**Background**

A toy company sells pocket figures through supermarket chains. It wants a mini robot that a child commands by infrared from a phone. The plug-in transmitter for the phone already exists. The robot is a one-eyed figure with two arms, claw hands and two feet, and it must be seen to step. The chains order once a year for the whole season and return lots that behave unevenly, so no robot may need tuning by hand.

**Goals**

- Forward: straight ahead at 15 mm/s or more on a smooth table, with fresh cells.
- Backward: it backs up while curving to its own right, a quarter turn within 5 s. With these two commands a child can steer it anywhere. No other motion is wanted.
- It stays standing wherever the step stops, with the arms down or level.
- The arms turn at the shoulder by hand and stay where they are put.
- At least 20 minutes of walking on a set of cells.

**Constraints**

- 200,000 a year.
- At most 65 mm wide, 45 mm deep and 85 mm high with the arms hanging, at any point of the step. At most 50 g with cells.
- 4.5 V supply, from replaceable cells that ordinary shops sell.
- Commands arrive from the front on a 38 kHz carrier.
- Toy safety: the cells can be reached only with a tool, and the lid's fastener stays on the lid. An arm stays on under a pull of 70 N along its length.
- A child will hold the feet while they move, and push them by hand. The drive must survive both.
- Dry indoor use.
- The maker is a plastics moulder with hand assembly benches. Its moulds take at most three side slides. Its assemblers have screwdrivers, cement and soldering irons, but no jigs for timing moving parts.

## Design

**What moves it**

At the 50 g limit the robot weighs 0.49 N. That is very little to push, so size and balance will decide more than power. Legs that really balance need at least four servos. At 9 g each, the common small size, they take 36 g of the 50 before there is a body. The two commands need only one motor that runs both ways.

The simplest stepping drive is a crank that slides two feet to and fro on one-way wheels. It fails on the second command: one-way wheels go forward whichever way the crank turns. I need a grip that is timed by the crank, so that reversing the motor reverses the walk.

So each foot stands level on two free rollers, and inside each leg a tread moves up and down. A crank pin slides the leg, and a cam beside the pin works the tread. While the leg goes back, the tread stands up to 0.6 mm below the rollers, takes that side's weight on a 3 x 5 mm rubber pad and pushes. The other foot runs ahead on its rollers with its pad drawn up 0.6 mm. Pads and rollers both lie about 12 mm from the middle, so the body leans only 0.6/24, or 1.4 degrees, and the lean doesn't bring the raised pad down.

The pins have a throw of 2.2 mm. Two strokes of 4.4 mm make 8.8 mm a crank turn without slip. At 140 rpm that is 20 mm/s against the 15 asked, which leaves about a quarter for slip.

**Backing to the right**

The right foot's axles lie in forks that are 0.9 mm longer than the left foot's. When that foot runs backward on the floor its rollers lag by 0.5 mm, meet ribs sloped at 35 degrees and jam. A roller caught between floor and slope holds if friction exceeds tan(17.5°), or 0.32. The left pad then pushes against a braked right foot. Without slip the two sides shift 8.8 mm against each other in a crank turn, over 24 mm: 21 degrees, or 49 degrees a second at 140 rpm. The brief needs 18. On a very slick table the jam may let go, and only samples will show how often. If it is too often, the ribs need a flatter slope.

**Torque and gears**

If both feet slip at a friction of 1, the crank needs 0.49 N x 2.2 mm = 1.1 mN m, and the cam's lift adds 0.25 N x 0.6 mm = 0.15. A 6 x 12 mm coreless motor gives 0.05 mN m at 17,600 rpm. Four spur stages, 9:27, 10:30, 9:34 and 10:37, make 126:1. At 90 % a stage the crank gets 4 mN m at 140 rpm, three times the need. Stalled, it gets 14.

A child pushing a foot can exceed that. The last wheel is therefore loose on the crankshaft and drives the right eccentric through three sprung fingers in twelve flutes. I estimate that they ride out at 25 mN m, which is 25/2.2 = 11 N at a foot in mid-stroke. Near the ends of the stroke the lever shrinks, and the crank pin has to take the push instead. The slip torque has to lie above the stall and below what the teeth bear, about 42 by estimate. The legs keep their phase because both eccentrics stay fixed to the shaft.

The timing needs no jig. The shaft has a flat at each end, both facing the same way, and two identical eccentrics pressed on from opposite ends stand half a turn apart.

Gears, eccentrics and shaft are acetal, since they run dry or nearly so on steel, on ABS and on each other. The module is 0.3. Pinions of 9 and 10 teeth would be undercut, so they are shifted outward and the wheels inward by the same amount. The right half of the hip case alone locates the three steel gear pins; the left half only backs them in looser seats. Scatter between the two mouldings then doesn't spoil the first three centre distances. The last mesh still sees part of it, because both halves carry the crank.

**Cells and circuit**

Three AAA cells give 4.5 V but weigh about 34 g. Three LR44 weigh 5.9 g and lie crosswise in a well 19.1 mm long in the back. At 33 mA for motor and logic, 110 mAh would last over three hours on paper. Button cells give much less at that drain, so the 20 minutes stay a test item.

The door's M2 screw runs in a brass insert, because a thread cut in plastic wears out with repeated cell changes. An E-clip on the screw's waist keeps it on the door. It can back off 4 - 1 - 0.4 = 2.6 mm, more than its 2 mm of thread.

The board stands behind the eye with its infrared receiver behind a small dark window. An H-bridge reverses the motor. The logic sits behind a diode with its own capacitor, for the dip when the motor starts. Five leads of 0.5 mm join cells, switch, board and motor, and none crosses a moving joint. The two plugs have three and two poles, so they can't be swapped.

**A body that closes round its joints**

Left and right torso halves would put a seam through the face. I part the torso front and rear, through the shoulder axis. The shells then trap the flanged shoulder pins, and four screws from behind hold shells, arms, chassis and cap together. An O-ring of 1 mm cord in a 0.8 mm gap is squeezed 20 % and holds the arm; I estimate 5 mN m of friction against about 0.2 from the arm's weight.

The arm's neck passes through the drum into a keyhole in the pin. Sliding the pin home locks the arm without glue. At 70 N the ledges under the neck's end, 3 mm² together, see 24 MPa; the arm's nylon yields at about 40 once it has taken up moisture. The pin bends over 7.2 mm where it leaves the torso, and sees 504 N mm / 15.7 mm³ = 32 MPa. A child's safety hangs on that pin, so it is polycarbonate, which yields at about 60 MPa: 1.9 times the stress, where ABS would have only 1.4. These sums leave out the sharp corner where the pin's shank begins, which needs a radius, and the torso's split ABS bore, whose outer land is only 1.2 mm long. Both must be worked out before release.

**Making it**

At 200,000 a year nearly every piece is moulded. Shells, legs, feet and shoulder drums are ABS with walls of 1.0 to 1.2 mm and 0.6 degrees of draft. Each arm is one piece of nylon from neck to claw, coloured through, and cored from the torso's side so that its thick rod doesn't sink. Nylon is 8 % denser than ABS, and a level arm pulls the robot forward, so the core is 3 mm wide and the claw only 2.8 mm thick. Edges where mould halves shut on each other lean 3 degrees. The shoulder drum uses all three slides: one for the arm's way and two for the lines on its front and back. Rollers are TPU, lens, window and shoulder pins polycarbonate. Cell contacts are stamped from 0.15 mm spring steel, and the grip pads are die-cut.

The chassis comes first: pins, crank, motor and gears go into the right hip half, then the left half closes it. Treads and legs go on from the sides. With the chassis on its head, each foot takes its rollers and sole, and two screws hold the stack. Lens, window, rings and board go into the front shell, then chassis and arms, plugs and cap. The rear shell arrives with switch and contacts wired and locks the cap. For service, the door comes off first, since it covers two of the four screws that open the back.

**Check against the brief**

- Forward: 20 mm/s by geometry; slip and a straight course to be tested.
- Seen to step: open. Each foot slides 4.4 mm but hardly lifts, and the buyer has yet to say whether that will do.
- Quarter turn in 5 s: about 2 s without slip; to be tested.
- Standing: I estimate the centre of mass at least 3.8 mm inside the support; to be tested.
- Arms stay put: to be tested.
- 20 minutes: to be tested.
- Size: met, 58.2 wide, 36.9 deep at full stride and 74.6 high, against 65, 45 and 85.
- Mass: met, 39 g by estimate against 50.
- 4.5 V from shop cells: met, 3 x 1.5 V from LR44.
- 38 kHz commands from the front: provided for; reception to be tested.
- Dry indoor use: met on a smooth table; nothing is sealed. Carpet is open.
- Tool for the cells, captive fastener: met as drawn, by a cross-head screw that its clip keeps on the door; whether the door stays shut after a drop is to be tested.
- 70 N on an arm: to be tested, hanging for the pin, and level, where the pull also tries to part the shells.
- Held or pushed feet: to be tested, above all near the ends of the stroke, where the clutch helps least. What the crank pin bears there, and how warm a stalled motor gets, are still to be calculated.
- No tuning by hand: nothing is adjustable; how evenly a lot walks is to be tested.
- Three slides, no timing jig: met, with three in the drum's mould and flats that time the eccentrics.
- 200,000 a year: the processes suit it; the hours at the benches are not costed.

The arm's neck is 3.4 mm thick. In ABS it would yield at 45 MPa x 3.86 mm³ / 37 mm, about 5 N sideways at the claw's tip, and a forearm cemented to a peg below the elbow would be no stronger. Bent to and fro they would snap, and leave a jagged stub and a piece that a child can choke on. A thicker neck would weaken the pin round it, so the whole arm is one piece of tough nylon. It yields at about 4 N, but should give way without snapping. Samples must still be bent sideways and then pulled with 70 N; if one tears, neck and pin must both grow.

Some weak spots remain. The soles clear the table by only 0.5 mm, so the robot is no use on carpet; I must ask the buyer whether indoor use includes it. And it can turn only while backing, which is all that the brief wants.

design.py (build123d, millimetres) builds the pieces and their assembly, and ends with product, the parts list, where each made piece names the folder of its shop programs. Its other words: bodies: what moves as one, the first standing still; joins: how the copies of a body hold; joints: a tree, each at 0 in the pose drawn; holds_by: the pair that keeps a setting, or hand, or load; loops: pins that close a linkage; couples: gears, screws, belts and cables; rolls: how it runs on the floor; cables: drawn only; order: each copy with the way it comes from, and how far; show: about six seconds of the product at work; along: threaded on before the wire is fixed; yearly: how many are made in a year; spec: the ratings, loads, sizes and flows of such a product; turn: leaves its place by turning; drives: what moves each axis; tools: tool points with their payload. Part 1 of 3:

FILE: design.py
import math
from functools import cache

from build123d import *


# A pocket pin walker. Both feet stand level on two rollers each. One motor turns a crankshaft whose two pins slide the legs
# to and fro in turn, and whose two cams work a tread up and down inside each leg. While a leg goes back its tread stands out
# of the sole, takes that side's weight on a rubber pad and pushes; the other foot runs ahead with its tread drawn in.
# In reverse the right foot's rollers jam: they carry half the weight, and swing the robot round the left tread's small pad.

# Mouldings
DRAFT = 0.6
SLOPE = math.tan(math.radians(DRAFT))
SHUT_OFF = 3  # the lean of edges along which a mould's halves shut on each other
SHUT_SLOPE = math.tan(math.radians(SHUT_OFF))
WALL = 1.2  # torso, cap and door
THIN = 1.0  # inner walls and small pieces
RIB = 0.9
PLAY = 0.1  # round what only lies in its seat
PRESS, CRUSH = 0.04, 0.1  # on a diameter: of a bore, and of ribs that crush
RUNNING = 0.2  # on a diameter
LEAD_IN = 0.2
LINE_W, LINE_DEPTH = 0.4, 0.2  # panel lines

# Thread-forming screws, 1.7 mm, and their bosses
SCREW_D, SCREW_L, FOOT_SCREW_L = 1.7, 5, 6
SCREW_HEAD_D, SCREW_HEAD_H = 3.2, 1.4
PILOT_D, CLEAR_D, COUNTERBORE_D = 1.35, 1.9, 3.5
BOSS_D, TUBE_D = 3.5, 5.3
SPIGOT, SCREW_SEAT = 0.6, 1.7  # past the parting: the boss's end and the screw's head

# Torso. Its pieces have their origin where the shoulder axis meets the eye's; heights count from there.
SHOULDER_HEIGHT = 56
TORSO_W, TORSO_FRONT = 27.2, -16
TORSO_BACK = 13
BELLY_R, CORNER_R, HEM_R = 26, 6.5, 0.8
TORSO_BOTTOM, SEAM, CROWN = -27.5, 10.5, 18
CROWN_R, CAP_EDGE_R = 170, 2.4
PANEL_LINES = [
    [(7.8, SEAM + 1), (9.6, 5.3), (15, 5.3)],
    [(6, -3.3), (15, -3.3)],
    [(6.8, -4.5), (4.7, -10.4), (4.4, -15.6), (0, -19.2)],
    [(3, -16.8), (13, -16.8)],
]
SIDE_PANEL_FRONT, SIDE_PANEL_TOP = -8.4, -11.3  # under the shoulders the rear shell reaches forward
SIDE_PANEL_ROOT = SIDE_PANEL_TOP - SIDE_PANEL_FRONT * SHUT_SLOPE  # its top edge rises to the parting
REBATE, REBATE_FRONT, REBATE_BACK = 0.3, 8.8, 7  # inside the rims of the flat sides: its least depth, and its length
TORSO_SCREW_X, TORSO_SCREW_Z = 8.5, (7.4, -14)
BOSS_PILOT_DEPTH = 9
LINK_NOTCH, SHELF_T = 7.5, 1.4  # the floor's notch for the legs, and the shelf over the hip case's beads
LUG_W, LUG_T = 6.2, 1.2  # the cap hangs on the upper screw bosses
CAP_RIB_X, CAP_RIB_Y, CAP_RIB_L, CAP_RIB_DROP = 7.5, -13.3, 1.5, 1

# Eye and receiver window
EYE_D, LENS_D, EYE_FRONT, LENS_FRONT = 16.4, 12.6, -17.6, -18.1
EYE_SEAT, EYE_HOLE_D = -14.3, 11.6
LENS_FLANGE_D, LENS_ROOM_D = 13.4, 14.5  # the ring leaves room all round the flange for the mark of its gate
LENS_PLAY = 0.2  # over the flange, so that the ring always lands on its cemented seat
LENS_RISE, RING_GAP = 1.1, 0.2
RING_PEG_D, RING_PEG_L = 0.8, 0.4  # on the back of each ring: it takes the gate, whose mark stands free in a keyway of the seat
RING_PEG_IN = RING_PEG_D / 2 + PLAY
SMALL_Z, SMALL_D, WINDOW_D, SMALL_FRONT = -13.8, 7.4, 5.2, -17
SMALL_SEAT, WINDOW_FLANGE_D = -15.2, 7
WINDOW_RISE = 0.4

# Shoulders, from the middle outward
SKIRT_D, SKIRT_END_D, SKIRT_END = 20.4, 18, 16.1
PIN_D, PIN_BORE, SHANK_D, PIN_CORE_D, PIN_CORE_L = 5.5, 5.7, 7, 2.4, 6
PIN_FLATS, KEYHOLE_SHIFT, SLEEVE_START = 5.9, 3, 3.5  # the keyhole that locks the arm, and the drum's sleeve round it
ORING_CORD, ORING_X, GLAND_D, GLAND_W = 1, 14.2, 7.1, 1.4  # O-ring 5.5 x 1, squeezed 20 %
DRUM_START, DRUM_END = 16.2, 29
DRUM_D, DRUM_END_D, DRUM_EDGE_R = 15.2, 14.7, 1
FLANGE_D, FLANGE_L = 17.7, 2.4
DRUM_RING_D, CENTRE_D = 11.4, 8
SHIELD_W, SHIELD_TIP, SHIELD_NOSE = 7, 20, 5.5  # the U on the drum's front and back

# Arms
ARM_X, ELBOW_DROP = 23.3, 12.3
NECK_D = 3.4
WAIST_T, NECK_TOP = 1.9, 5  # inside the drum: the neck's two flats, and its end above the shoulder axis
ELBOW_CORE_D, ELBOW_LAP, ROD_CORE_W = 1.7, 0.4, 3  # the rod laps over the elbow's underside
ELBOW_D, ELBOW_W, AXLE_D, AXLE_L, ELBOW_SEAT = 6, 3.8, 4, 7.2, 2.1
ROD_D, ROD_L, ROD_LINE = 5.7, 16.5, 2.6
WRIST_NECK_D, WRIST_DROP, WRIST_D, WRIST_L = 3.2, 19.3, 2.6, 5.2
CLAW_DROP, CLAW_D, CLAW_BORE, CLAW_T, CLAW_GAP = 24.9, 10.2, 6.4, 2.8, 3  # thin, since a level arm pulls the robot forward

# Three LR44 cells (IEC 60086, 11.6 x 5.4), their well, door and contacts
CELL_D, CELL_H, CELL_CAP_D, CELL_CAP_H = 11.6, 5.4, 8.6, 0.4
CELL_Y, CELL_Z, WELL_D, WELL_L = 5.7, -3.3, 12, 19.1
DOOR_W, DOOR_BOTTOM, DOOR_CORNER_R, DOOR_SCREW_Z, PAN_DEPTH = 20.8, -16.8, 0.8, -13.3, 4
DOOR_TOP = CELL_Z + WELL_D / 2
DOOR_SEAT = TORSO_BACK - SCREW_HEAD_H
TAB_W, TAB_REACH, TAB_ROOT = 6, 1.3, 1.6
DOOR_SCREW_D, DOOR_SCREW_PITCH, DOOR_SCREW_L, DOOR_HEAD_D, DOOR_CUP_D = 2, 0.4, 6, 3.5, 5.7  # M2, captive
CAPTIVE_D, CAPTIVE_L = 1.5, 4  # its waist lets it back off 2.6, and 2 of it are thread
CLIP_D, CLIP_T, RELIEF_D = 4, 0.4, 4.4  # the E-clip on the waist (DIN 6799), and its room
INSERT_D, INSERT_L = 3, 3
RIBBON_W, RIBBON_T, RIBBON_X = 3, 0.1, -4.9  # it lifts the first cell out
MARK_L, MARK_X, MARK_CELL_W, MARK_CELL_H = 2, (-1.8, 2, 5.8), 3, 5.6  # minus, a cell's outline and plus in the well's floor
STRIP_T, STRIP_R = 0.15, 1
CONTACT_W, CONTACT_L, CONTACT_SLIT = 8, 11.2, 0.5  # the plate that lies on the well's end wall
LEAF_W, LEAF_ROOT, LEAF_ANGLE, LEAF_RETURN, LEAF_TIP = 3.6, 10, 12, 40, 0.8  # the leaf hangs from the plate's door end
TAIL_W, TAIL_L, TAIL_HOLE_D, SHOULDER_AT, SHOULDER_W = 2.8, 3.8, 0.9, 0.55, 5
CONTACT_SLOT_W, CONTACT_SLOT_T, BARB = 3.2, 0.25, 0.15
KEEPER_OUT, KEEPER_L = 1.3, 9  # ribs that hold the plate's edges to the wall, and stop the cells before the leaf sets
LEAF_RISE = (WELL_L - 3 * CELL_H) / 2
LEAF_L = (LEAF_RISE - STRIP_T - (2 * STRIP_R + STRIP_T) * (1 - math.cos(math.radians(LEAF_ANGLE)))) / math.sin(math.radians(LEAF_ANGLE))
LEAF_FLAT = LEAF_L + LEAF_TIP + math.radians(LEAF_ANGLE + LEAF_RETURN) * (STRIP_R + STRIP_T / 2)

# Slide switch, in the back above the door
SWITCH_L, SWITCH_W, SWITCH_H, SWITCH_Z = 8.5, 3.7, 3.5, 7.4
LEVER_L, LEVER_W, LEVER_H, SWITCH_TRAVEL, SWITCH_PITCH = 2, 1.5, 3, 2, 2.5
SWITCH_POCKET_H, SWITCH_RIB_L = 2.2, 7
SWITCH_Y = TORSO_BACK - WALL - SWITCH_H

# Board, upright behind the eye; the receiver sits on its tongue, and two JST SH sockets on its head open upward
BOARD_T, BOARD_Y, BOARD_W, BOARD_TOP, BOARD_BOTTOM = 0.8, -8.2, 20, 5, -11
TONGUE_W, TONGUE_END, BOARD_R, BOARD_HOLE_D = 12.8, -16.6, 1, 2
BOARD_SCREWS = [(-7.3, -7.6), (7.3, -7.6)]
HEAD_END, SOCKET_MOUTH = 10, 9.2
SUPPLY_X, SUPPLY_POLES, MOTOR_X, MOTOR_POLES = -2.9, 3, 3.4, 2  # the plugs can't be swapped
POLE_PITCH, SOCKET_L, SOCKET_H, PLUG_IN, PLUG_OUT = 1, 4.25, 2.9, 3, 2
LEAD_D, FORK_GAP, FORK_H = 0.5, 0.9, 2.2  # 32 AWG; a fork on the cell well pinches the supply pair

# Hip case. Its pieces have X to the back, Y up and Z outward, from the middle of the crankshaft.
CRANK_HEIGHT = 21
HIP_HALF, HIP_FRONT, HIP_BREAK = 10.5, -11.9, -5.5
HIP_BACK, HIP_TOP_FRONT, HIP_TOP_BACK, HIP_FRONT_R, HIP_BACK_R = 10.2, 19.2, 17, 5.7, 3.2
KEEL_FRONT, KEEL_START, KEEL_BOTTOM, KEEL_R = -10.6, -6.6, -18.5, 1.2
KEEL_BACK, PLATE_T, BLADE_TOP, HIP_FLOOR = 8, 1.4, -14.5, -6.2
HIP_INSIDE_R = THIN / 2
KEEL_FLANK = [(-20, 0.6), (-16.5, 0.7), (-9, 3.2), (HIP_FLOOR - 0.1, 5), (HIP_FLOOR, 11.5)]  # (Y, Z): it fills the gap between the feet
BEAD_L, BEAD_H, BEAD_OUT = 6, 1.2, 1.1  # holds the case in the torso
BEAD_Y = SHOULDER_HEIGHT + TORSO_BOTTOM + WALL + BEAD_H / 2 - CRANK_HEIGHT
HIP_SCREWS = [(-7.8, -0.9), (7, 13.9)]
POST_D, POST_CORE_D = 3.1, 1.3
NOTCH_X, NOTCH_W, NOTCH_DEPTH = -3, 2, 1.4  # for the motor leads
LEAD_SLOT_W, LEAD_SLOT_ANGLE = 1.6, 20

# Motor and gears: 9:27, 10:30, 9:34 and 10:37 make 126:1
MOTOR_D, MOTOR_L, MOTOR_SHAFT_D, MOTOR_SHAFT_L, MOTOR_NOSE_D, MOTOR_FACE, MOTOR_GRIP = 6, 12, 0.8, 3.5, 2.2, 4.8, 2.8
MODULE, PRESSURE_ANGLE, SHIFT, BACKLASH, PINION_ADDENDUM = 0.3, 20, 0.45, 0.06, 0.9
PINIONS, WHEELS = (9, 10, 9, 10), (27, 30, 34, 37)  # stage by stage, from the motor
WHEEL_W, WHEEL_Z = (1.2, 1.2, 1.2, 2.2), (6.6, 5, 3.4, 0.8)
OVERHANG, END_PLAY, THRUST_D, THRUST_L = 0.3, 0.1, 2.1, 0.2
GATE_R, GATE_WELL_W, GATE_WELL_DEPTH = 2.2, 1.2, 0.3  # a sunk ring keeps the marks of the gates under a wheel's face
PINION_Z, PINION_L = 5.45, 3.45
SHAFT_D, SHAFT_GRIP, SHAFT_SEAT, SHAFT_BORE, SHAFT_L, SECOND_RISE = 1, 0.99, 1.08, 1.05, 8, 12  # the right half locates them, the left backs them
FIRST_GEAR_ANGLE, MOTOR_ANGLE = 170, 265  # from the second gear and from the first
CRANK_D, CRANK_L, CRANK_FLAT, CRANK_COLLAR_D, CRANK_PLAY = 2.4, 19.2, 0.8, 3.1, 0.1
THROW, CRANK_PIN_D, CRANK_PIN_END = 2.2, 2.4, 13.3
CAM_THROW, CAM_D, SLOT_PLAY = 0.6, 5.8, 0.1
JOURNAL_D, JOURNAL_PLAY, LAND, COLLAR_D, COLLAR_T, ECCENTRIC_START = 7.4, 0.1, 1.8, 8.4, 0.8, 5.4
CRANK_GATE_FLAT, COLLAR_GATE_FLAT = 1, 3.85  # from the axis: the gates stand on flats of the collars, so that their marks run clear
# Overload clutch: three fingers of the crank gear lie in the flutes of the right eccentric. They ride out at about 25 mN m,
# between the motor's stall (14) and what the teeth bear (42), and the legs keep their phase.
FLUTES, FLUTED_D, FLUTE_DEPTH = 12, 6.3, 0.35
FINGERS, FINGER_W, FINGER_T, FINGER_END, HUB_D, HUB_BORE = 3, 2.5, 0.85, -7, 4, 2.47

# Legs, in the hip case's directions, from the centre of the oval
LEG_HEIGHT, LEG_IN, OVAL_OUT, HUB_OUT = 21.8, 10.7, 13.5, 16.6
OVAL_H, HUB_PITCH, LEG_HUB_D, SPOKE_W = 11, 9.6, 7.7, 0.9
WEB_OUT = 14.4  # between the hubs, over the crank pin's slot
LINK_T, LINK_W, LINK_TOP = 1.4, 10, 14.2  # the tongue behind the torso's wall
GUIDE_D, GUIDE_Y, GUIDE_END = 2.8, 9.6, 12  # a peg of the hip case, on which the tongue hangs
RUNNER_IN, RUNNER_BACK, RUNNER_GAP = 5.3, 9, 0.07  # the hip case's floor slides on this
SLOT_SPARE = 0.25  # room at the ends of the slots
KEY_X, KEY_T, KEY_L, FLOOR_T = 7.4, 1.55, 8, 1.6  # the foot's key runs in the hip case's floor and keeps the leg on
FOOT_SCREW_X, FOOT_SCREW_Y = 6.8, 5.9
TREAD_IN, TREAD_T, TREAD_RIM, STEM_W, TREAD_PLAY = 10.6, 1.2, 1.3, 3.5, 0.15
PAD_T, PAD_W, PAD_L, PAD_R = 0.5, 3, 5, 0.5
SHIN_FRONT, SHIN_BACK, SHIN_OUT = -5.5, 8.5, 13
STRUT_W, STRUT_X, STRUT_OUT = 2.8, (-3.6, 5.6), 14.4
ANKLE_OUT, ANKLE_BACK, ANKLE_TOP, ANKLE_HEEL_R, ANKLE_EDGE_R = 14.7, 14, 13.8, 4.4, 3.2
ANKLE_IN, ANKLE_HOLLOW = 5, 7.9
POCKET_AT, POCKET_SIZE = (4.9, 11.3), (4, 3.4, 4)  # two pockets core the ankle from below

# Feet, from the floor
FOOT_X, FOOT_W, TOE_Y, HEEL_Y, HEEL_R = 9, 15.6, -8.1, 16.6, 5
SOLE_EDGE_R, SOLE_TOP, SOLE_STEP = 1.8, 3.3, 0.1
INSTEP_TOP, INSTEP_R, UPPER_INSET = 6.4, 2.6, 1.4
DECK, DECK_INSET, DOME_TOP, DOME_R, DOME_LEAN = 8.3, 1.8, 13.5, 4.3, 0.8
SOLE_RIBS, SOLE_RIB_L, SOLE_RIB_RISE = [(-1, 0), (1, -4.2), (1, 4.6)], 1.6, 0.8  # (side, y)
ROLLER_D, ROLLER_W, ROLLER_R, ROLLER_BORE, ROLLER_X, ROLLER_Y = 5.5, 2.8, 0.5, 0.9, 3, (-8.5, 10.5)
AXLE_PIN_L, FORK_END, CHEEK_L = 5, 2.2, 3  # the rollers' axles, and the forks of the foot that they run in
WEDGE_ANGLE, WEDGE_TRAVEL, WEDGE_L, JAM_TRAVEL = 35, 0.5, 5.5, 0.9  # right foot: it holds from a friction of 0.32 up

ON_BASE = (Align.CENTER, Align.CENTER, Align.MIN)
UP, DOWN, FORE, AFT = (0, 0, 1), (0, 0, -1), (0, -1, 0), (0, 1, 0)
TORSO_SCREWS = [(side * TORSO_SCREW_X, z) for z in TORSO_SCREW_Z for side in (-1, 1)]
OVAL_RISE = LEG_HEIGHT - CRANK_HEIGHT
YOKE_H = CAM_D + SLOT_PLAY
YOKE_L = YOKE_H + 2 * (THROW - CAM_THROW + RUNNING)


def polar(length, angle, start=(0, 0)):
    return start[0] + length * math.cos(math.radians(angle)), start[1] + length * math.sin(math.radians(angle))


# The axes in the hip case
CENTRES = [MODULE * (pinion + wheel) / 2 for pinion, wheel in zip(PINIONS, WHEELS)]
SECOND_AT = (0, SECOND_RISE)
THIRD_RISE = (CENTRES[3] ** 2 - CENTRES[2] ** 2 + SECOND_RISE ** 2) / (2 * SECOND_RISE)
THIRD_AT = (math.sqrt(CENTRES[3] ** 2 - THIRD_RISE ** 2), THIRD_RISE)
FIRST_AT = polar(CENTRES[1], FIRST_GEAR_ANGLE, SECOND_AT)
MOTOR_AT = polar(CENTRES[0], MOTOR_ANGLE, FIRST_AT)
AXES = [MOTOR_AT, FIRST_AT, SECOND_AT, THIRD_AT, (0, 0)]
GEAR_SPANS = [(WHEEL_Z[k + 1] - OVERHANG - THRUST_L, WHEEL_Z[k] + WHEEL_W[k]) for k in range(3)]
SHAFT_STARTS = [min(sum(span) / 2 + SHAFT_L / 2, HIP_HALF - THIN - END_PLAY) - SHAFT_L for span in GEAR_SPANS]


def pegs(roots, way, d, length, draft=DRAFT, mode=Mode.ADD):
    """Round posts or holes, d across at their far end and wider by the draft at their roots."""
    with Locations(*[Plane(root, z_dir=way) for root in roots]):
        if draft:
            Cone(d / 2 + length * math.tan(math.radians(draft)), d / 2, length, align=ON_BASE, mode=mode)
        else:
            Cylinder(d / 2, length, align=ON_BASE, mode=mode)


def holes(mouths, way, d, depth):
    """Straight holes with a lead-in."""
    pegs(mouths, way, d, depth, 0, Mode.SUBTRACT)
    pegs(mouths, way, d, LEAD_IN, 40, Mode.SUBTRACT)


def pilots(mouths, way, depth):
    """Drafted holes for the screws, with a lead-in. They have the pilot's size halfway along the thread."""
    pegs(mouths, way, PILOT_D - (2 * depth - SCREW_L) * SLOPE, depth, mode=Mode.SUBTRACT)
    pegs(mouths, way, PILOT_D, LEAD_IN, 40, Mode.SUBTRACT)


def blocks(roots, way, w, h, length, mode=Mode.ADD, draft=DRAFT):
    """Square ribs or pockets, w along X and h across at their far end, and wider by the draft at their roots."""
    more = 2 * length * math.tan(math.radians(draft))
    for root in roots:
        with BuildSketch(Plane(root, x_dir=(1, 0, 0), z_dir=way)) as face:
            Rectangle(w + more, h + more)
        extrude(face.sketch, amount=length, taper=draft, mode=mode)


def nearest(corners, x, y):
    return corners.sort_by_distance((x, y, 0))[0]


# ---------------------------------------------------------------- torso


def torso_plan(inset=0):
    """The torso from above: a bellied front, flat sides that lean in from the parting, a flat back."""
    half, ahead, back = TORSO_W / 2 - inset, TORSO_FRONT - 1, TORSO_BACK - inset
    flank = [(half + ahead * SLOPE, ahead), (half, 0), (half - back * SLOPE, back)]
    with BuildSketch() as plan:
        Polygon(*flank, *[(-x, y) for x, y in flank[::-1]], align=None)
        with Locations((0, TORSO_FRONT + BELLY_R)):
            Circle(BELLY_R - inset, mode=Mode.INTERSECT)
        fillet([corner for corner in plan.vertices() if abs(corner.Y) > 1], CORNER_R - inset)
    return plan.sketch


@cache
def torso_half(side, inset=0, bottom=TORSO_BOTTOM, top=SEAM):
    """The solid front (-1) or rear (1) half of the torso."""
    reach = TORSO_W
    with BuildPart() as half:
        with BuildSketch(Plane.XY.offset(bottom - 1)):
            add(torso_plan(inset))
        extrude(amount=top - bottom + 2)
        with BuildSketch(Plane.YZ):
            Polygon((0, bottom), (side * reach, bottom + reach * SLOPE), (side * reach, top - reach * SLOPE), (0, top), align=None)
        extrude(amount=reach, both=True, mode=Mode.INTERSECT)
    return half.part


def panel_lines(side):
    """The grooves in the skin. On the rear shell one carries on the side panel's top edge."""
    with BuildPart() as lines:
        with BuildSketch(Plane.XZ):
            for line in PANEL_LINES if side < 0 else [[(TORSO_W / 2 - 0.6, SIDE_PANEL_ROOT), (TORSO_W, SIDE_PANEL_ROOT)]]:
                for a, b in zip(line, line[1:]):
                    SlotCenterPoint((Vector(a) + Vector(b)) / 2, b, LINE_W)
            mirror(about=Plane.YZ)
        extrude(amount=-side * TORSO_W)
        add(torso_half(side, LINE_DEPTH, TORSO_BOTTOM, CROWN), mode=Mode.SUBTRACT)
    return lines.part


def shoulder_skirts(side):
    """Half of the two flared bosses on which the drums turn."""
    foot, rim, inner = (TORSO_W / 2 - 0.5, SKIRT_D / 2), (SKIRT_END, SKIRT_END_D / 2), TORSO_W / 2 - WALL - 0.5
    with BuildPart() as skirts:
        with BuildSketch():
            with BuildLine():
                Polyline(foot, (inner, SKIRT_D / 2), (inner, 0), (SKIRT_END, 0), rim)
                SagittaArc(rim, foot, -0.25)
            make_face()
            mirror(about=Plane.YZ)
        revolve(axis=Axis.X)
        blocks([(0, 0, 0)], (0, side, 0), 2 * (SKIRT_END - SKIRT_D * SLOPE), 2 * SKIRT_D, SKIRT_D, Mode.INTERSECT)
    return skirts.part


def shoulder_rooms(side):
    """The bore and the O-ring's gland in each boss, and the pockets that core it above and below them."""
    inner, floor, r = TORSO_W / 2 - WALL - 0.5, SKIRT_END - WALL, SKIRT_END_D / 2 - WALL
    with BuildPart() as rooms:
        with BuildSketch():
            Polygon((inner, 0), (inner, r + 0.5), (floor - 0.2, r), (floor, 0), align=None)
            mirror(about=Plane.YZ)
        revolve(axis=Axis.X)
        blocks([(0, side * SKIRT_D / 2, 0)], (0, -side, 0), 2 * DRUM_END, GLAND_D + 2 * RIB, SKIRT_D / 2, Mode.SUBTRACT)
        for way in (-1, 1):
            pegs([(way * inner, 0, 0)], (way, 0, 0), PIN_BORE, SKIRT_END - inner + 1, 0)
            pegs([(way * (ORING_X - GLAND_W / 2), 0, 0)], (way, 0, 0), GLAND_D, GLAND_W, 0)
    return rooms.part


@cache
def torso_skin(side):
    with BuildPart() as skin:
        add(torso_half(side))
        fillet([edge for edge in skin.faces().sort_by(Axis.Z)[0].edges() if abs(edge.center().Y) > 1], HEM_R)
        add(panel_lines(side), mode=Mode.SUBTRACT)
    return skin.part


def side_panel_gap():
    """What the front shell leaves open for the rear shell's side panels."""
    with BuildPart() as gap:
        blocks([(0, 0, SIDE_PANEL_TOP - TORSO_W / 2)], FORE, 2 * TORSO_W, TORSO_W, -SIDE_PANEL_FRONT, draft=SHUT_OFF)
    return gap.part


def top_rebate(side):
    """A tapered rebate inside the top rim of both flat sides, under the cap."""
    with BuildPart() as rebate:
        blocks([(0, 0, SEAM - REBATE + TORSO_W / 2)], (0, side, 0), TORSO_W - 2 * WALL, TORSO_W, REBATE_FRONT if side < 0 else REBATE_BACK, draft=SHUT_OFF)
    return rebate.part


def hem_rebate():
    """Its like inside the rear shell's hem, beside the legs. It runs on along the side panels."""
    middle, w, more = TORSO_BOTTOM + REBATE - TORSO_W / 2, TORSO_W - 2 * WALL, 2 * LINK_NOTCH * SHUT_SLOPE
    with BuildPart() as rebate:
        blocks([(0, 0, middle)], AFT, w, TORSO_W, LINK_NOTCH, draft=SHUT_OFF)
        blocks([(0, TORSO_FRONT, middle)], AFT, w + more, TORSO_W + more, -TORSO_FRONT)
    return rebate.part


def hip_edge(side):
    return (HIP_FRONT if side < 0 else HIP_BACK) + side * PLAY


def floor_opening(side):
    """The way for the hip case through a shell's floor."""
    with BuildPart() as opening:
        blocks([(0, 0, TORSO_BOTTOM + 1.5 * WALL - TORSO_W / 2)], (0, side, 0), 2 * (HIP_HALF + PLAY), TORSO_W, abs(hip_edge(side)), draft=SHUT_OFF)
    return opening.part


def torso_shell(side):
    """What both shells share: skin, shoulder seats, and a floor with a groove that holds the hip case."""
    wall_at = (TORSO_FRONT if side < 0 else TORSO_BACK) - side * WALL / 2
    inward = (0, -side, 0)
    with BuildPart() as shell:
        add(torso_skin(side))
        add(shoulder_skirts(side))
        add(torso_half(side, WALL, TORSO_BOTTOM + WALL - 0.15, CROWN), mode=Mode.SUBTRACT)
        add(shoulder_rooms(side), mode=Mode.SUBTRACT)
        add([top_rebate(side), floor_opening(side)], mode=Mode.SUBTRACT)
        with BuildPart():
            blocks([(0, wall_at, TORSO_BOTTOM + WALL + BEAD_H + (SHELF_T + PLAY) / 2)], inward, 2 * BEAD_L, SHELF_T, abs(wall_at - hip_edge(side)))
            add(torso_half(side, WALL / 2), mode=Mode.INTERSECT)
    return shell.part


def make_front_shell():
    board_face = BOARD_Y - BOARD_T
    with BuildPart() as shell:
        add(torso_shell(-1))
        add(side_panel_gap(), mode=Mode.SUBTRACT)
        with BuildPart():  # pads behind the two rings, and the screw bosses
            pegs([(0, TORSO_FRONT, 0)], AFT, EYE_D + 2 * THIN, EYE_SEAT + THIN - TORSO_FRONT)
            pegs([(0, TORSO_FRONT, SMALL_Z)], AFT, SMALL_D + 2 * THIN, SMALL_SEAT + THIN - TORSO_FRONT)
            pegs([(x, TORSO_FRONT, z) for x, z in TORSO_SCREWS], AFT, BOSS_D, -TORSO_FRONT)
            pegs([(x, TORSO_FRONT, z) for x, z in BOARD_SCREWS], AFT, BOSS_D, board_face - TORSO_FRONT)
            add(torso_half(-1, WALL / 2), mode=Mode.INTERSECT)
        pegs([(x, 0, z) for x, z in TORSO_SCREWS], AFT, BOSS_D - 2 * LEAD_IN, SPIGOT, 10)
        pilots([(x, SPIGOT, z) for x, z in TORSO_SCREWS], FORE, BOSS_PILOT_DEPTH)
        pilots([(x, board_face, z) for x, z in BOARD_SCREWS], FORE, SCREW_L - BOARD_T + 0.5)
        for z, seat, ring_d, hole_d in ((0, EYE_SEAT, EYE_D, EYE_HOLE_D), (SMALL_Z, SMALL_SEAT, SMALL_D, WINDOW_D)):
            pegs([(0, seat, z)], FORE, ring_d + RING_GAP, 2 * WALL, 0, Mode.SUBTRACT)
            pegs([(0, seat, z)], AFT, hole_d, THIN, 0, Mode.SUBTRACT)
            blocks([(0, seat, z - ring_d / 4)], AFT, 2 * RING_PEG_IN, ring_d / 2, THIN, Mode.SUBTRACT, 0)  # for the ring's peg
    return shell.part


def well_section(grow=0):
    """Across the trough for the cells, which is open to the back."""
    r, mouth = WELL_D / 2 + grow, TORSO_BACK + 1
    flare = r + (mouth - CELL_Y) * SLOPE
    with BuildSketch() as section:
        with BuildLine():
            ThreePointArc((CELL_Y, CELL_Z + r), (CELL_Y - r, CELL_Z), (CELL_Y, CELL_Z - r))
            Polyline((CELL_Y, CELL_Z - r), (mouth, CELL_Z - flare), (mouth, CELL_Z + flare), (CELL_Y, CELL_Z + r))
        make_face()
    return section.sketch


def cell_well(grow=0):
    mouth = TORSO_BACK + 1
    with BuildPart() as well:
        with BuildSketch(Plane.YZ):
            add(well_section(grow))
        extrude(amount=TORSO_W / 2, both=True)
        blocks([(0, mouth, CELL_Z)], FORE, WELL_L + 2 * grow, 2 * WELL_D, mouth - CELL_Y + WELL_D / 2 + grow + 0.1, Mode.INTERSECT)
    return well.part


def contact_keepers():
    """Two ribs at each end of the well. The contact's plate slides down behind them, and its leaf stands out between them."""
    wall, floor = WELL_L / 2, CELL_Y - WELL_D / 2
    face, top, lean = wall - KEEPER_OUT, floor + KEEPER_L, KEEPER_L * SLOPE
    with BuildPart() as ribs:
        with BuildSketch(Plane.XY.offset(CELL_Z)):
            Polygon((face, floor - 1), (wall + 1, floor - 1), (wall + 1, top), (face + lean + 0.4, top), (face + lean, top - 1), align=None)
        extrude(amount=WELL_D, both=True)
        blocks([(wall, top, CELL_Z)], FORE, 2 * CONTACT_SLOT_T, CONTACT_W + RUNNING, KEEPER_L + 1, Mode.SUBTRACT)
        blocks([(wall, top, CELL_Z)], FORE, WELL_D, LEAF_W + 2 * CONTACT_SLIT, KEEPER_L + 1, Mode.SUBTRACT)
        mirror(about=Plane.YZ)
    return ribs.part


def polarity_marks():
    """Minus, a cell with its cap toward minus, and plus, sunk in the well's floor."""
    minus, cell, plus = [(x, CELL_Z) for x in MARK_X]
    with BuildPart() as marks:
        with BuildSketch(Plane.XZ.offset(-CELL_Y)):
            with Locations(minus, plus):
                Rectangle(MARK_L, LINE_W)
            with Locations(plus):
                Rectangle(LINE_W, MARK_L)
            with Locations(cell):
                Rectangle(MARK_CELL_W, MARK_CELL_H)
                with Locations((-MARK_CELL_W / 2, 0)):
                    Rectangle(2 * LINE_W, MARK_CELL_H / 2)
        extrude(amount=WELL_D)
        add(cell_well(LINE_DEPTH / 2), mode=Mode.INTERSECT)
    return marks.part


def door_patch(grow, outer, inner):
    """The door's outline, as a layer of the back between two depths under its skin."""
    with BuildPart() as patch:
        with BuildSketch(Plane.XZ.offset(-CELL_Y)):
            with Locations((0, (DOOR_TOP + DOOR_BOTTOM) / 2)):
                RectangleRounded(DOOR_W + 2 * grow, DOOR_TOP - DOOR_BOTTOM + 2 * grow, DOOR_CORNER_R + grow)
        extrude(amount=-TORSO_BACK)
        add(torso_half(1, outer), mode=Mode.INTERSECT)
        add(torso_half(1, inner), mode=Mode.SUBTRACT)
    return patch.part


def tab_window():
    """The way for the core that forms the catch over the door's tab."""
    with BuildPart() as window:
        blocks([(0, -WALL, DOOR_TOP + (TAB_REACH - TAB_ROOT) / 2)], AFT, TAB_W + 4 * PLAY, TAB_REACH + TAB_ROOT + 4 * PLAY, TORSO_BACK, draft=SHUT_OFF)
    return window.part


def make_rear_shell():
    cup_floor, insert_face, lining = DOOR_SEAT - THIN, DOOR_SEAT - CAPTIVE_L, TORSO_BACK - WALL
    with BuildPart() as shell:
        add(torso_shell(1))
        with BuildPart(mode=Mode.SUBTRACT):  # the floor is notched for the legs
            blocks([(0, 0, TORSO_BOTTOM + WALL / 2)], AFT, TORSO_W, 2 * WALL, LINK_NOTCH)
            add(torso_half(1, WALL, TORSO_BOTTOM - 1, CROWN), mode=Mode.INTERSECT)
        with BuildPart():  # side panels
            add(torso_skin(-1))
            add(side_panel_gap(), mode=Mode.INTERSECT)
            blocks([(0, -TORSO_W, SIDE_PANEL_TOP)], AFT, TORSO_W - 2 * WALL, 2 * TORSO_W, TORSO_W, Mode.SUBTRACT)
        add(hem_rebate(), mode=Mode.SUBTRACT)
        with BuildPart():  # the door's pan and boss, screw tubes, the switch's pocket
            blocks([(0, TORSO_BACK, (DOOR_TOP + DOOR_BOTTOM) / 2)], FORE, TORSO_W, DOOR_TOP - DOOR_BOTTOM + 2 * (PLAY + THIN), PAN_DEPTH)
            add(torso_half(1, WALL + THIN), mode=Mode.SUBTRACT)
            pegs([(x, TORSO_BACK, z) for x, z in TORSO_SCREWS], FORE, TUBE_D, TORSO_BACK)
            pegs([(0, TORSO_BACK, DOOR_SCREW_Z)], FORE, DOOR_CUP_D + 2 * (PLAY + THIN), TORSO_BACK - cup_floor + THIN)
            pegs([(0, cup_floor, DOOR_SCREW_Z)], FORE, RELIEF_D + 2 * THIN, cup_floor - insert_face + INSERT_L + 0.5 + THIN)
            blocks([(0, TORSO_BACK, SWITCH_Z)], FORE, 2 * TORSO_SCREW_X, SWITCH_W + 2 * (PLAY + RIB), WALL + SWITCH_POCKET_H)
            add(torso_half(1, WALL / 2), mode=Mode.INTERSECT)
        with BuildPart():
            add(cell_well(THIN))
            with BuildSketch(Plane.XY.offset(TORSO_BOTTOM)):
                add(torso_plan(WALL / 2))
            extrude(amount=SEAM - TORSO_BOTTOM, mode=Mode.INTERSECT)
        blocks([(side * (FORK_GAP + THIN) / 2, CELL_Y - WELL_D / 2 - THIN / 2, CELL_Z) for side in (-1, 1)], FORE, THIN, 2 * THIN, FORK_H + THIN / 2)
        add(door_patch(PLAY, -1, WALL), mode=Mode.SUBTRACT)
        add(cell_well() - contact_keepers(), mode=Mode.SUBTRACT)
        add(polarity_marks(), mode=Mode.SUBTRACT)
        with Locations((RIBBON_X, lining, DOOR_BOTTOM)):  # the ribbon's end lies under the door
            Box(RIBBON_W + RUNNING, 2 * RIBBON_T, CELL_Z - DOOR_BOTTOM, align=ON_BASE, mode=Mode.SUBTRACT)
        add(tab_window(), mode=Mode.SUBTRACT)
        with Locations(*[(side * (WELL_L - CONTACT_SLOT_T) / 2, CELL_Y - WELL_D / 2, CELL_Z) for side in (-1, 1)]):
            Box(CONTACT_SLOT_T, 3 * THIN, CONTACT_SLOT_W, mode=Mode.SUBTRACT)
        pegs([(0, cup_floor, DOOR_SCREW_Z)], AFT, DOOR_CUP_D + 2 * PLAY, WALL + THIN, 0, Mode.SUBTRACT)
        pegs([(0, cup_floor, DOOR_SCREW_Z)], FORE, RELIEF_D, cup_floor - insert_face, mode=Mode.SUBTRACT)
        holes([(0, insert_face, DOOR_SCREW_Z)], FORE, INSERT_D, INSERT_L + 0.5)
        pegs([(x, TORSO_BACK, z) for x, z in TORSO_SCREWS], FORE, COUNTERBORE_D, TORSO_BACK - SCREW_SEAT, mode=Mode.SUBTRACT)
        pegs([(x, 0, z) for x, z in TORSO_SCREWS], AFT, CLEAR_D, SCREW_SEAT, 0, Mode.SUBTRACT)
        pegs([(x, 0, z) for x, z in TORSO_SCREWS], AFT, BOSS_D - 2 * LEAD_IN + PLAY, SPIGOT, 10, Mode.SUBTRACT)
        with BuildPart(mode=Mode.SUBTRACT):  # six ribs in the pocket grip the switch
            blocks([(0, lining - SWITCH_POCKET_H, SWITCH_Z)], AFT, SWITCH_L + PLAY, SWITCH_W + PLAY, SWITCH_POCKET_H)
            with Locations((0, lining, SWITCH_Z)):
                Box(SWITCH_L + 1, 2 * (SWITCH_POCKET_H - LEAD_IN), THIN, mode=Mode.SUBTRACT)
                with Locations((-SWITCH_PITCH, 0, 0), (SWITCH_PITCH, 0, 0)):
                    Box(THIN, 2 * (SWITCH_POCKET_H - LEAD_IN), SWITCH_W + 1, mode=Mode.SUBTRACT)
        with Locations((0, lining, SWITCH_Z)):
            Box(SWITCH_L - CRUSH, SWITCH_POCKET_H, SWITCH_W - CRUSH, align=(Align.CENTER, Align.MAX, Align.CENTER), mode=Mode.SUBTRACT)
        blocks([(0, TORSO_BACK, SWITCH_Z)], FORE, LEVER_L + SWITCH_TRAVEL + 1, LEVER_W + 1, WALL, Mode.SUBTRACT)
    return shell.part


def make_cell_door():
    lining = TORSO_BACK - WALL
    with BuildPart() as door:
        add(door_patch(0, 0, WALL))
        pegs([(0, lining, DOOR_SCREW_Z)], FORE, DOOR_CUP_D, lining - DOOR_SEAT + THIN)
        pegs([(0, TORSO_BACK, DOOR_SCREW_Z)], FORE, DOOR_HEAD_D + 3 * PLAY, TORSO_BACK - DOOR_SEAT, mode=Mode.SUBTRACT)
        pegs([(0, DOOR_SEAT, DOOR_SCREW_Z)], FORE, DOOR_SCREW_D + RUNNING, THIN, 0, Mode.SUBTRACT)
        with BuildSketch(Plane.YZ):  # the tab hooks behind the back wall
            root, tip, face = DOOR_TOP - TAB_ROOT, DOOR_TOP + TAB_REACH, lining - PLAY / 2
            Polygon((lining, root), (lining, DOOR_TOP), (face, DOOR_TOP), (face, tip - 0.3), (face - 0.3, tip), (face - THIN, tip), (face - THIN, root), align=None)
        extrude(amount=TAB_W / 2, both=True)
    return door.part


@cache
def cap_body(inset):
    """The solid cap, with a low crown."""
    with BuildPart() as body:
        with BuildSketch(Plane.XY.offset(SEAM)):
            add(torso_plan(inset))
        extrude(amount=CROWN - SEAM + 1, taper=DRAFT)
        with Locations(Location((0, (TORSO_FRONT + TORSO_BACK) / 2, CROWN - CROWN_R), (90, 0, 0))):
            Sphere(CROWN_R - inset, rotation=(0, 0, -90), mode=Mode.INTERSECT)
        fillet(body.faces().sort_by(Axis.Z)[-1].edges(), CAP_EDGE_R - inset)
    return body.part


def make_cap():
    roof, boss_z, lug_y = CROWN - WALL, TORSO_SCREW_Z[0], -LUG_T / 2 - 0.15
    sides = (-1, 1)
    with BuildPart() as cap:
        add(cap_body(0))
        add(cap_body(WALL), mode=Mode.SUBTRACT)
        with BuildPart():  # lugs, ribs inside the front shell's rim, and ribs that back the switch
            blocks([(s * TORSO_SCREW_X, lug_y, roof) for s in sides], DOWN, LUG_W, LUG_T, roof - boss_z + LUG_W / 2)
            blocks([(s * CAP_RIB_X, CAP_RIB_Y + CAP_RIB_L / 2, roof) for s in sides], DOWN, WALL, CAP_RIB_L, roof - SEAM + CAP_RIB_DROP)
            blocks([(s * CAP_RIB_X, CAP_RIB_Y, roof) for s in sides], DOWN, WALL, CAP_RIB_L, roof - SEAM - PLAY)
            blocks([(s * (SWITCH_L - THIN) / 2, SWITCH_Y - SWITCH_RIB_L / 2 - PLAY, roof) for s in sides], DOWN, WALL, SWITCH_RIB_L, roof - SWITCH_Z + SWITCH_W / 2)
            with BuildPart(mode=Mode.INTERSECT):
                add(cap_body(WALL / 2))
                with BuildSketch(Plane.XY.offset(SEAM)):
                    add(torso_plan(WALL))
                extrude(amount=-SEAM)
        pegs([(s * TORSO_SCREW_X, 1, boss_z) for s in sides], FORE, BOSS_D + 2 * PLAY, 3, 0, Mode.SUBTRACT)
    return cap.part


def bezel(outer_d, inner_d, height):
    """A ring with a rounded face, standing on its seat."""
    width = (outer_d - inner_d) / 2
    with BuildPart() as ring:
        with BuildSketch(Plane.XZ) as section:
            with Locations((inner_d / 2, 0)):
                Rectangle(width, height, align=Align.MIN)
            fillet(nearest(section.vertices(), outer_d / 2, height), 0.65 * width)
            fillet(nearest(section.vertices(), inner_d / 2, height), 0.25 * width)
        revolve(axis=Axis.Z)
        pegs([(0, RING_PEG_IN - outer_d / 2, 0)], DOWN, RING_PEG_D, RING_PEG_L, 0)
    return ring.part


def make_eye_ring():
    with BuildPart() as ring:
        add(bezel(EYE_D, LENS_D, EYE_SEAT - EYE_FRONT))
        pegs([(0, 0, 0)], UP, LENS_ROOM_D, THIN + LENS_PLAY, 0, Mode.SUBTRACT)  # over the lens's flange
    return ring.part


def make_small_ring():
    with BuildPart() as ring:
        add(bezel(SMALL_D, WINDOW_D, SMALL_SEAT - SMALL_FRONT))
    return ring.part


def dome(d, flange_d, height, rise):
    """A hollow lens with a flange, standing on the flange."""
    r, inner = d / 2, d / 2 - THIN - 0.05
    with BuildPart() as lens:
        with BuildSketch(Plane.XZ):
            with BuildLine():
                Polyline((inner, height - THIN - rise * (inner / r) ** 2), (inner + 0.05, 0), (flange_d / 2, 0), (flange_d / 2, THIN), (r, THIN), (r, height - rise))
                TangentArc((0, height), (r, height - rise), tangent=(1, 0))
                Line((0, height), (0, height - THIN))
                TangentArc((0, height - THIN), (inner, height - THIN - rise * (inner / r) ** 2), tangent=(1, 0))
            make_face()
        revolve(axis=Axis.Z)
    return lens.part


def make_eye_lens():
    return dome(LENS_D - PLAY, LENS_FLANGE_D, EYE_SEAT - LENS_FRONT, LENS_RISE)


def make_receiver_window():
    return dome(WINDOW_D - RING_GAP, WINDOW_FLANGE_D, SMALL_SEAT + 2 * THIN - SMALL_FRONT, WINDOW_RISE)


# ---------------------------------------------------------------- arms


def make_shoulder_drum():
    """Z runs outward from the flange; the arm hangs toward -Y."""
    length, r0, r1, flange = DRUM_END - DRUM_START, DRUM_D / 2, DRUM_END_D / 2, FLANGE_D / 2
    tip, head_seat, bore, recess = SHIELD_TIP - DRUM_START, length - THIN, (SHANK_D + PLAY) / 2, (CENTRE_D + PLAY) / 2
    with BuildPart() as drum:
        with BuildSketch(Plane.XZ) as section:
            outside = [(flange, 0), (flange, FLANGE_L), (r0, FLANGE_L), (r1, length)]
            seat = [(recess, length), (recess, head_seat), (bore, head_seat), (bore, head_seat - THIN), (bore + PLAY, SLEEVE_START)]
            inside = [(bore + PLAY + THIN, SLEEVE_START), (CENTRE_D / 2 + THIN, length - WALL),
                      (r1 - WALL, length - WALL), (r0 - WALL, FLANGE_L - WALL), (flange - WALL, 0)]
            Polygon(*outside, *seat, *inside, align=None)
            fillet(nearest(section.vertices(), r1, length), DRUM_EDGE_R)
            fillet(nearest(section.vertices(), flange, FLANGE_L), DRUM_EDGE_R)
            with Locations((DRUM_RING_D / 2, length)):
                Rectangle(LINE_W, 2 * LINE_DEPTH, mode=Mode.SUBTRACT)
        revolve(axis=Axis.Z)
        with BuildPart(mode=Mode.SUBTRACT):  # the U lines
            with BuildSketch(Plane.YZ):
                for less, mode in ((-LINE_W / 2, Mode.ADD), (LINE_W / 2, Mode.SUBTRACT)):
                    with Locations((0, tip + SHIELD_NOSE)):
                        Ellipse(SHIELD_W / 2 - less, SHIELD_NOSE - less, mode=mode)
                        Rectangle(SHIELD_W - 2 * less, length, align=(Align.CENTER, Align.MIN), mode=mode)
            extrude(amount=DRUM_D, both=True)
            with Locations((0, 0, FLANGE_L)):
                Cone(r0 - LINE_DEPTH, r1 - LINE_DEPTH, length - FLANGE_L, align=ON_BASE, rotation=(0, 0, 90), mode=Mode.SUBTRACT)
        pegs([(0, NECK_TOP + PLAY, ARM_X - DRUM_START)], FORE, NECK_D + PLAY, DRUM_D, 0, Mode.SUBTRACT)  # through wall and sleeve
    return drum.part


def make_shoulder_pin():
    """Its head is the drum's red centre; Z as for the drum. The arm's neck goes through the wide end of its keyhole;
    pushed home, the pin pinches the neck by its flats and lies under the neck's end. Its flange in the torso keeps it home."""
    length, stop, arm = DRUM_END - DRUM_START, TORSO_W / 2 - WALL - PLAY - DRUM_START, ARM_X - DRUM_START
    with BuildPart() as pin:
        with BuildSketch(Plane.XZ) as section:  # flange, neck and shank
            Polygon((0, stop - WALL), (SHANK_D / 2, stop - WALL + PLAY), (SHANK_D / 2, stop - PLAY / 2), (PIN_D / 2, stop), (PIN_D / 2, 0), (SHANK_D / 2, 0.5),
                    (SHANK_D / 2, length - THIN), (CENTRE_D / 2, length - THIN), (CENTRE_D / 2, length), (0, length + PLAY), align=None)
            chamfer(nearest(section.vertices(), SHANK_D / 2, stop - WALL), 0.3)
        revolve(axis=Axis.Z)
        for side in (-1, 1):
            blocks([(0, side * SHANK_D, arm - THIN)], (0, -side, 0), SHANK_D, 2 * KEYHOLE_SHIFT + NECK_D - THIN, SHANK_D - PIN_FLATS / 2, Mode.SUBTRACT)
            blocks([(0, side * PIN_FLATS / 2, arm)], (0, -side, 0), WAIST_T - PRESS, 2 * KEYHOLE_SHIFT, PIN_FLATS / 2, Mode.SUBTRACT)
            pegs([(0, side * PIN_FLATS / 2, arm - KEYHOLE_SHIFT)], (0, -side, 0), NECK_D + PLAY, PIN_FLATS / 2, mode=Mode.SUBTRACT)
        pegs([(0, 0, stop - WALL)], UP, PIN_CORE_D, PIN_CORE_L, mode=Mode.SUBTRACT)
    return pin.part


def make_arm():
    """From the centre of the elbow. Its neck passes through the drum and is locked in the shoulder pin's keyhole."""
    with BuildPart() as arm:
        Cylinder(ELBOW_D / 2, ELBOW_W, rotation=(0, 90, 0))
        fillet(arm.edges().filter_by(GeomType.CIRCLE), 1)
        split(bisect_by=Plane.XY.offset(-ELBOW_SEAT))
        Cylinder(AXLE_D / 2, AXLE_L, rotation=(0, 90, 0))
        fillet([edge for edge in arm.edges().filter_by(GeomType.CIRCLE) if abs(edge.center().X) > AXLE_L / 2 - 0.01], 1)
        pegs([(0, 0, 0)], UP, NECK_D, ELBOW_DROP + NECK_TOP, 0)
        chamfer(arm.edges().group_by(Axis.Z)[-1], 0.3)
        with Locations(*[(0, side * (WAIST_T + NECK_D) / 2, ELBOW_DROP) for side in (-1, 1)]):
            Box(NECK_D, NECK_D, PIN_FLATS + PLAY, mode=Mode.SUBTRACT)
        add(Pos(0, 0, -ELBOW_SEAT) * forearm())
        pegs([(-AXLE_L / 2, 0, 0)], (1, 0, 0), ELBOW_CORE_D, AXLE_L - WALL, mode=Mode.SUBTRACT)  # cored from the torso's side
    return arm.part

def forearm():
    """The arm's rod, wrist and claw, from the elbow's seat."""
    r, neck = ROD_D / 2, WRIST_NECK_D / 2
    with BuildPart() as arm:
        with BuildSketch(Plane.YZ) as jaws:
            with Locations((0, -CLAW_DROP)):
                Circle(CLAW_D / 2)
                Circle(CLAW_BORE / 2, mode=Mode.SUBTRACT)
                Rectangle(CLAW_GAP, CLAW_D, align=(Align.CENTER, Align.MAX), mode=Mode.SUBTRACT)
            fillet([corner for corner in jaws.vertices() if corner.Y < -CLAW_DROP - 1], 0.7)
        extrude(amount=CLAW_T / 2, both=True)
        fillet(arm.faces().filter_by(Axis.X).edges(), 0.5)
        with BuildPart() as wrist:
            with Locations((0, 0, -WRIST_DROP)):
                Cylinder(WRIST_D / 2, WRIST_L, rotation=(0, 90, 0))
            fillet(wrist.edges().filter_by(GeomType.CIRCLE), 0.5)
        with BuildSketch(Plane.XZ) as section:
            Polygon((0, ELBOW_LAP), (r, ELBOW_LAP), (r, -ROD_L), (neck, -ROD_L - 1.1), (neck - 0.2, -WRIST_DROP), (0, -WRIST_DROP), align=None)
            fillet(nearest(section.vertices(), r, -ROD_L), 1)
            with Locations((r, -ROD_LINE)):
                Rectangle(2 * LINE_DEPTH, LINE_W, mode=Mode.SUBTRACT)
        revolve(axis=Axis.Z)
        with BuildSketch(Plane.YZ.offset(-AXLE_L / 2)):  # cored from the torso's side
            with Locations((0, -ROD_L / 2)):
                SlotOverall(ROD_L - 2 * WALL, ROD_CORE_W, rotation=90)
        extrude(amount=AXLE_L / 2 + r - 1.5 * THIN, taper=DRAFT, mode=Mode.SUBTRACT)
    return arm.part


def make_o_ring():
    with BuildPart() as ring:
        Torus((PIN_D + ORING_CORD) / 2, ORING_CORD / 2)
    return ring.part


# ---------------------------------------------------------------- hip case


@cache
def hip_body(inset=0):
    """One solid half of the hip block with its keel."""
    with BuildPart() as body:
        with BuildSketch() as outline:
            Polygon((HIP_FRONT, HIP_BREAK), (KEEL_FRONT, KEEL_START), (KEEL_FRONT + 0.2, KEEL_BOTTOM), (KEEL_BACK, KEEL_BOTTOM),
                    (HIP_BACK, HIP_BREAK), (HIP_BACK, HIP_TOP_BACK), (HIP_FRONT, HIP_TOP_FRONT), align=None)
            offset(amount=-inset, kind=Kind.INTERSECTION)
            fillet(nearest(outline.vertices(), HIP_FRONT, HIP_TOP_FRONT), HIP_FRONT_R - inset)
            fillet(nearest(outline.vertices(), HIP_BACK, HIP_TOP_BACK), HIP_BACK_R - inset)
            fillet(outline.vertices().group_by(Axis.Y)[0], KEEL_R)
        extrude(amount=HIP_HALF - inset, taper=DRAFT)
        with BuildSketch(Plane.YZ):
            far = 2 * HIP_TOP_FRONT
            Polygon((KEEL_FLANK[0][0], -3), *KEEL_FLANK, (KEEL_FLANK[-1][0], far), (far, far), (far, -3), align=None)
            offset(amount=-inset, kind=Kind.INTERSECTION)
        extrude(amount=far, both=True, mode=Mode.INTERSECT)
    return body.part


def front_plate_room():
    """The hip's whole front and the keel's thin blade belong to the left half. This is their place, from the left side to the right.
    The edges that it leaves across the right half lean by the shut-off's angle."""
    far = 4 * HIP_TOP_FRONT
    corners = [(KEEL_FRONT + PLATE_T, BLADE_TOP), (-far / 2, BEAD_Y - BEAD_H / 2 - PLAY / 2), (HIP_FRONT + PLATE_T, HIP_BREAK + PLATE_T)]
    behind_keel, above, behind_plate = [(x + far / 2, y + far / 2, -HIP_HALF) for x, y in corners]
    with BuildPart() as room:
        Box(far - 2, far - 2, 2 * HIP_HALF)
        blocks([behind_keel, above, behind_plate], UP, far, far, 2 * HIP_HALF, Mode.SUBTRACT)
        middle = far + 2 * HIP_HALF * SLOPE
        blocks([behind_keel, above], UP, middle, middle, HIP_HALF, Mode.SUBTRACT, SHUT_OFF)
    return room.part


@cache
def hip_skin():
    with BuildPart() as skin:
        add(hip_body())
        fillet(skin.faces().sort_by(Axis.Z)[-1].edges(), 0.4)
    return skin.part


def key_slot(depth):
    """The slot through the hip case's floor in which a foot's key runs."""
    with BuildPart() as slot:
        with BuildSketch(Plane.XZ.offset(-HIP_FLOOR - FLOOR_T - PLAY)):
            with Locations((0, KEY_X)):
                RectangleRounded(KEY_L + 2 * (THROW + SLOT_SPARE), KEY_T + RUNNING, LEAD_IN)
        extrude(amount=depth)
    return slot.part


def lead_notch(height):
    """The way for the motor's leads through the roof."""
    with BuildPart() as notch:
        blocks([(NOTCH_X, HIP_TOP_FRONT - 2.4 + height / 2, 0)], UP, NOTCH_W, height, NOTCH_DEPTH, draft=SHUT_OFF)
    return notch.part


def hip_half(hollow, post_ends):
    """What both halves share: wall, guide peg, beads, the crank's bearing, the key's slot, and posts that space the gears."""
    lining = HIP_HALF - THIN
    with BuildPart() as half:
        add(hip_skin())
        pegs([(0, GUIDE_Y, HIP_HALF)], UP, GUIDE_D, GUIDE_END - HIP_HALF, 0)
        chamfer(half.edges().group_by(Axis.Z)[-1], LEAD_IN)
        blocks([(HIP_FRONT, BEAD_Y, 0), (HIP_BACK, BEAD_Y, 0)], UP, 2 * BEAD_OUT, BEAD_H - 0.15, BEAD_L)
        add(hollow, mode=Mode.SUBTRACT)
        side_wall = half.faces().filter_by(Plane.XY).sort_by_distance((0, 0, lining))[0]
        fillet([edge for edge in side_wall.edges() if edge.is_interior], HIP_INSIDE_R)
        blocks([(0, HIP_FLOOR + FLOOR_T - WALL / 2, lining)], DOWN, KEY_L + 2 * (THROW + SLOT_SPARE + THIN), WALL - PLAY, lining - RUNNER_IN)
        add(key_slot(2 * FLOOR_T), mode=Mode.SUBTRACT)
        pegs([(0, 0, lining)], DOWN, JOURNAL_D + 2 * THIN, LAND - THIN)
        for at, end in zip(AXES[1:], post_ends):
            pegs([(*at, lining)], DOWN, POST_D, lining - end)
        holes([(0, 0, HIP_HALF - LAND)], UP, JOURNAL_D + JOURNAL_PLAY, LAND)
    return half.part


def make_left_hip():
    lining, ends = HIP_HALF - THIN, [span[1] + END_PLAY for span in GEAR_SPANS]
    with BuildPart() as half:
        add(hip_half(hip_body(THIN) - front_plate_room(), ends))
        with BuildPart():  # the front plate runs on across the right half
            add(hip_skin())
            mirror(about=Plane.XY, mode=Mode.REPLACE)
            add(front_plate_room(), mode=Mode.INTERSECT)
        with BuildPart():  # screw bosses, tied to the walls
            pegs([(*at, lining) for at in HIP_SCREWS], DOWN, BOSS_D, lining)
            blocks([(x + math.copysign(BOSS_D / 2, x), y, lining) for x, y in HIP_SCREWS], DOWN, BOSS_D, WALL, lining)
            add(hip_body(THIN / 2), mode=Mode.INTERSECT)
        pegs([(*at, 0) for at in HIP_SCREWS], DOWN, BOSS_D - 2 * LEAD_IN, SPIGOT, 10)
        pilots([(*at, -SPIGOT) for at in HIP_SCREWS], UP, BOSS_PILOT_DEPTH)
        for k, start in enumerate(SHAFT_STARTS):
            holes([(*AXES[k + 1], ends[k])], UP, SHAFT_SEAT, start + SHAFT_L + END_PLAY - ends[k])
        pegs([(*polar(MOTOR_D / 2, 270, MOTOR_AT), lining)], DOWN, 2 * THIN, lining - MOTOR_FACE - END_PLAY / 2)  # stops the motor
    return half.part


def make_right_hip():
    lining, ends = HIP_HALF - THIN, [END_PLAY - span[0] for span in GEAR_SPANS]
    motor_seat = MOTOR_L - MOTOR_FACE
    with BuildPart() as half:
        add(hip_half([hip_body(THIN), front_plate_room().mirror(Plane.XY)], ends))
        with BuildPart():  # screw tubes, and the motor's cradle, tied to the first gear's post
            pegs([(*at, lining) for at in HIP_SCREWS], DOWN, TUBE_D, lining)
            pegs([(*MOTOR_AT, lining)], DOWN, MOTOR_D + 2 * THIN, lining)
            pegs([(*polar(MOTOR_D / 2 + THIN, MOTOR_ANGLE - 180, MOTOR_AT), lining)], DOWN, POST_D - 0.5, lining)
            add(hip_body(THIN / 2), mode=Mode.INTERSECT)
        with BuildPart(mode=Mode.SUBTRACT):  # the bore opens out between three ribs that grip the motor up to its mouth
            pegs([(*MOTOR_AT, 0)], UP, MOTOR_D + PLAY / 2, motor_seat - MOTOR_GRIP)
            with Locations(MOTOR_AT), PolarLocations(MOTOR_D / 2, 3, LEAD_SLOT_ANGLE + 60):
                Box(THIN, THIN, 2 * motor_seat, mode=Mode.SUBTRACT)
        pegs([(*MOTOR_AT, 0)], UP, MOTOR_D - CRUSH, motor_seat, 0, Mode.SUBTRACT)
        pegs([(*MOTOR_AT, 0)], UP, MOTOR_D, LEAD_IN, 40, Mode.SUBTRACT)
        pegs([(*MOTOR_AT, motor_seat)], UP, MOTOR_D - THIN, lining - motor_seat, mode=Mode.SUBTRACT)
        with BuildSketch():
            with Locations(polar(MOTOR_D / 2, LEAD_SLOT_ANGLE, MOTOR_AT)):
                Rectangle(MOTOR_D / 2, LEAD_SLOT_W + 0.2, rotation=LEAD_SLOT_ANGLE)
        extrude(amount=lining, taper=DRAFT, mode=Mode.SUBTRACT)
        add(lead_notch(3 * THIN), mode=Mode.SUBTRACT)
        pegs([(*at, HIP_HALF) for at in HIP_SCREWS], DOWN, COUNTERBORE_D, HIP_HALF - SCREW_SEAT, mode=Mode.SUBTRACT)
        pegs([(*at, 0) for at in HIP_SCREWS], UP, CLEAR_D, SCREW_SEAT, 0, Mode.SUBTRACT)
        pegs([(*at, 0) for at in HIP_SCREWS], UP, BOSS_D - 2 * LEAD_IN + PLAY, SPIGOT, 10, Mode.SUBTRACT)
        for k, start in enumerate(SHAFT_STARTS):
            holes([(*AXES[k + 1], ends[k])], UP, SHAFT_GRIP, -start - ends[k])
            pegs([(*AXES[k + 1], HIP_HALF)], DOWN, POST_CORE_D, HIP_HALF + start - THIN, mode=Mode.SUBTRACT)
        mirror(about=Plane.XY, mode=Mode.REPLACE)
    return half.part


# ---------------------------------------------------------------- drive


def teeth(count):
    """Involute teeth with round roots, the first on X. Pinions are shifted outward and wheels inward."""
    pinion, pitch, alpha = count < 17, MODULE * count / 2, math.radians(PRESSURE_ANGLE)
    shift, base = SHIFT if pinion else -SHIFT, pitch * math.cos(alpha)
    root, tip = pitch + MODULE * (shift - 1.25), pitch + MODULE * (shift + (PINION_ADDENDUM if pinion else 1))
    thickness = MODULE * (math.pi / 2 + 2 * shift * math.tan(alpha)) - BACKLASH / 2

    def flank(r, turn, way):
        roll = math.acos(min(base / r, 1))
        return polar(r, turn + way * math.degrees(thickness / (2 * pitch) + math.tan(alpha) - alpha - math.tan(roll) + roll))

    foot = root + MODULE / 4
    radii = (max(base, foot), (max(base, foot) + tip) / 2, tip)
    with BuildSketch() as gear:
        with BuildLine():
            for turn in (360 * k / count for k in range(count)):
                ThreePointArc(*[flank(r, turn, -1) for r in radii])
                Line(flank(tip, turn, -1), flank(tip, turn, 1))
                ThreePointArc(*[flank(r, turn, 1) for r in radii[::-1]])
                ThreePointArc(flank(foot, turn, 1), polar(root, turn + 180 / count), flank(foot, turn + 360 / count, -1))
                for way in (-1, 1) if base > foot else ():
                    Line(flank(foot, turn, way), flank(base, turn, way))
        make_face()
    return gear.sketch


def gate_well(face, r=GATE_R):
    """The sunk ring in a face that looks up."""
    with BuildPart() as well:
        with BuildSketch(Plane.XY.offset(face)):
            Circle(r + GATE_WELL_W / 2)
            Circle(r - GATE_WELL_W / 2, mode=Mode.SUBTRACT)
        extrude(amount=-GATE_WELL_DEPTH)
    return well.part
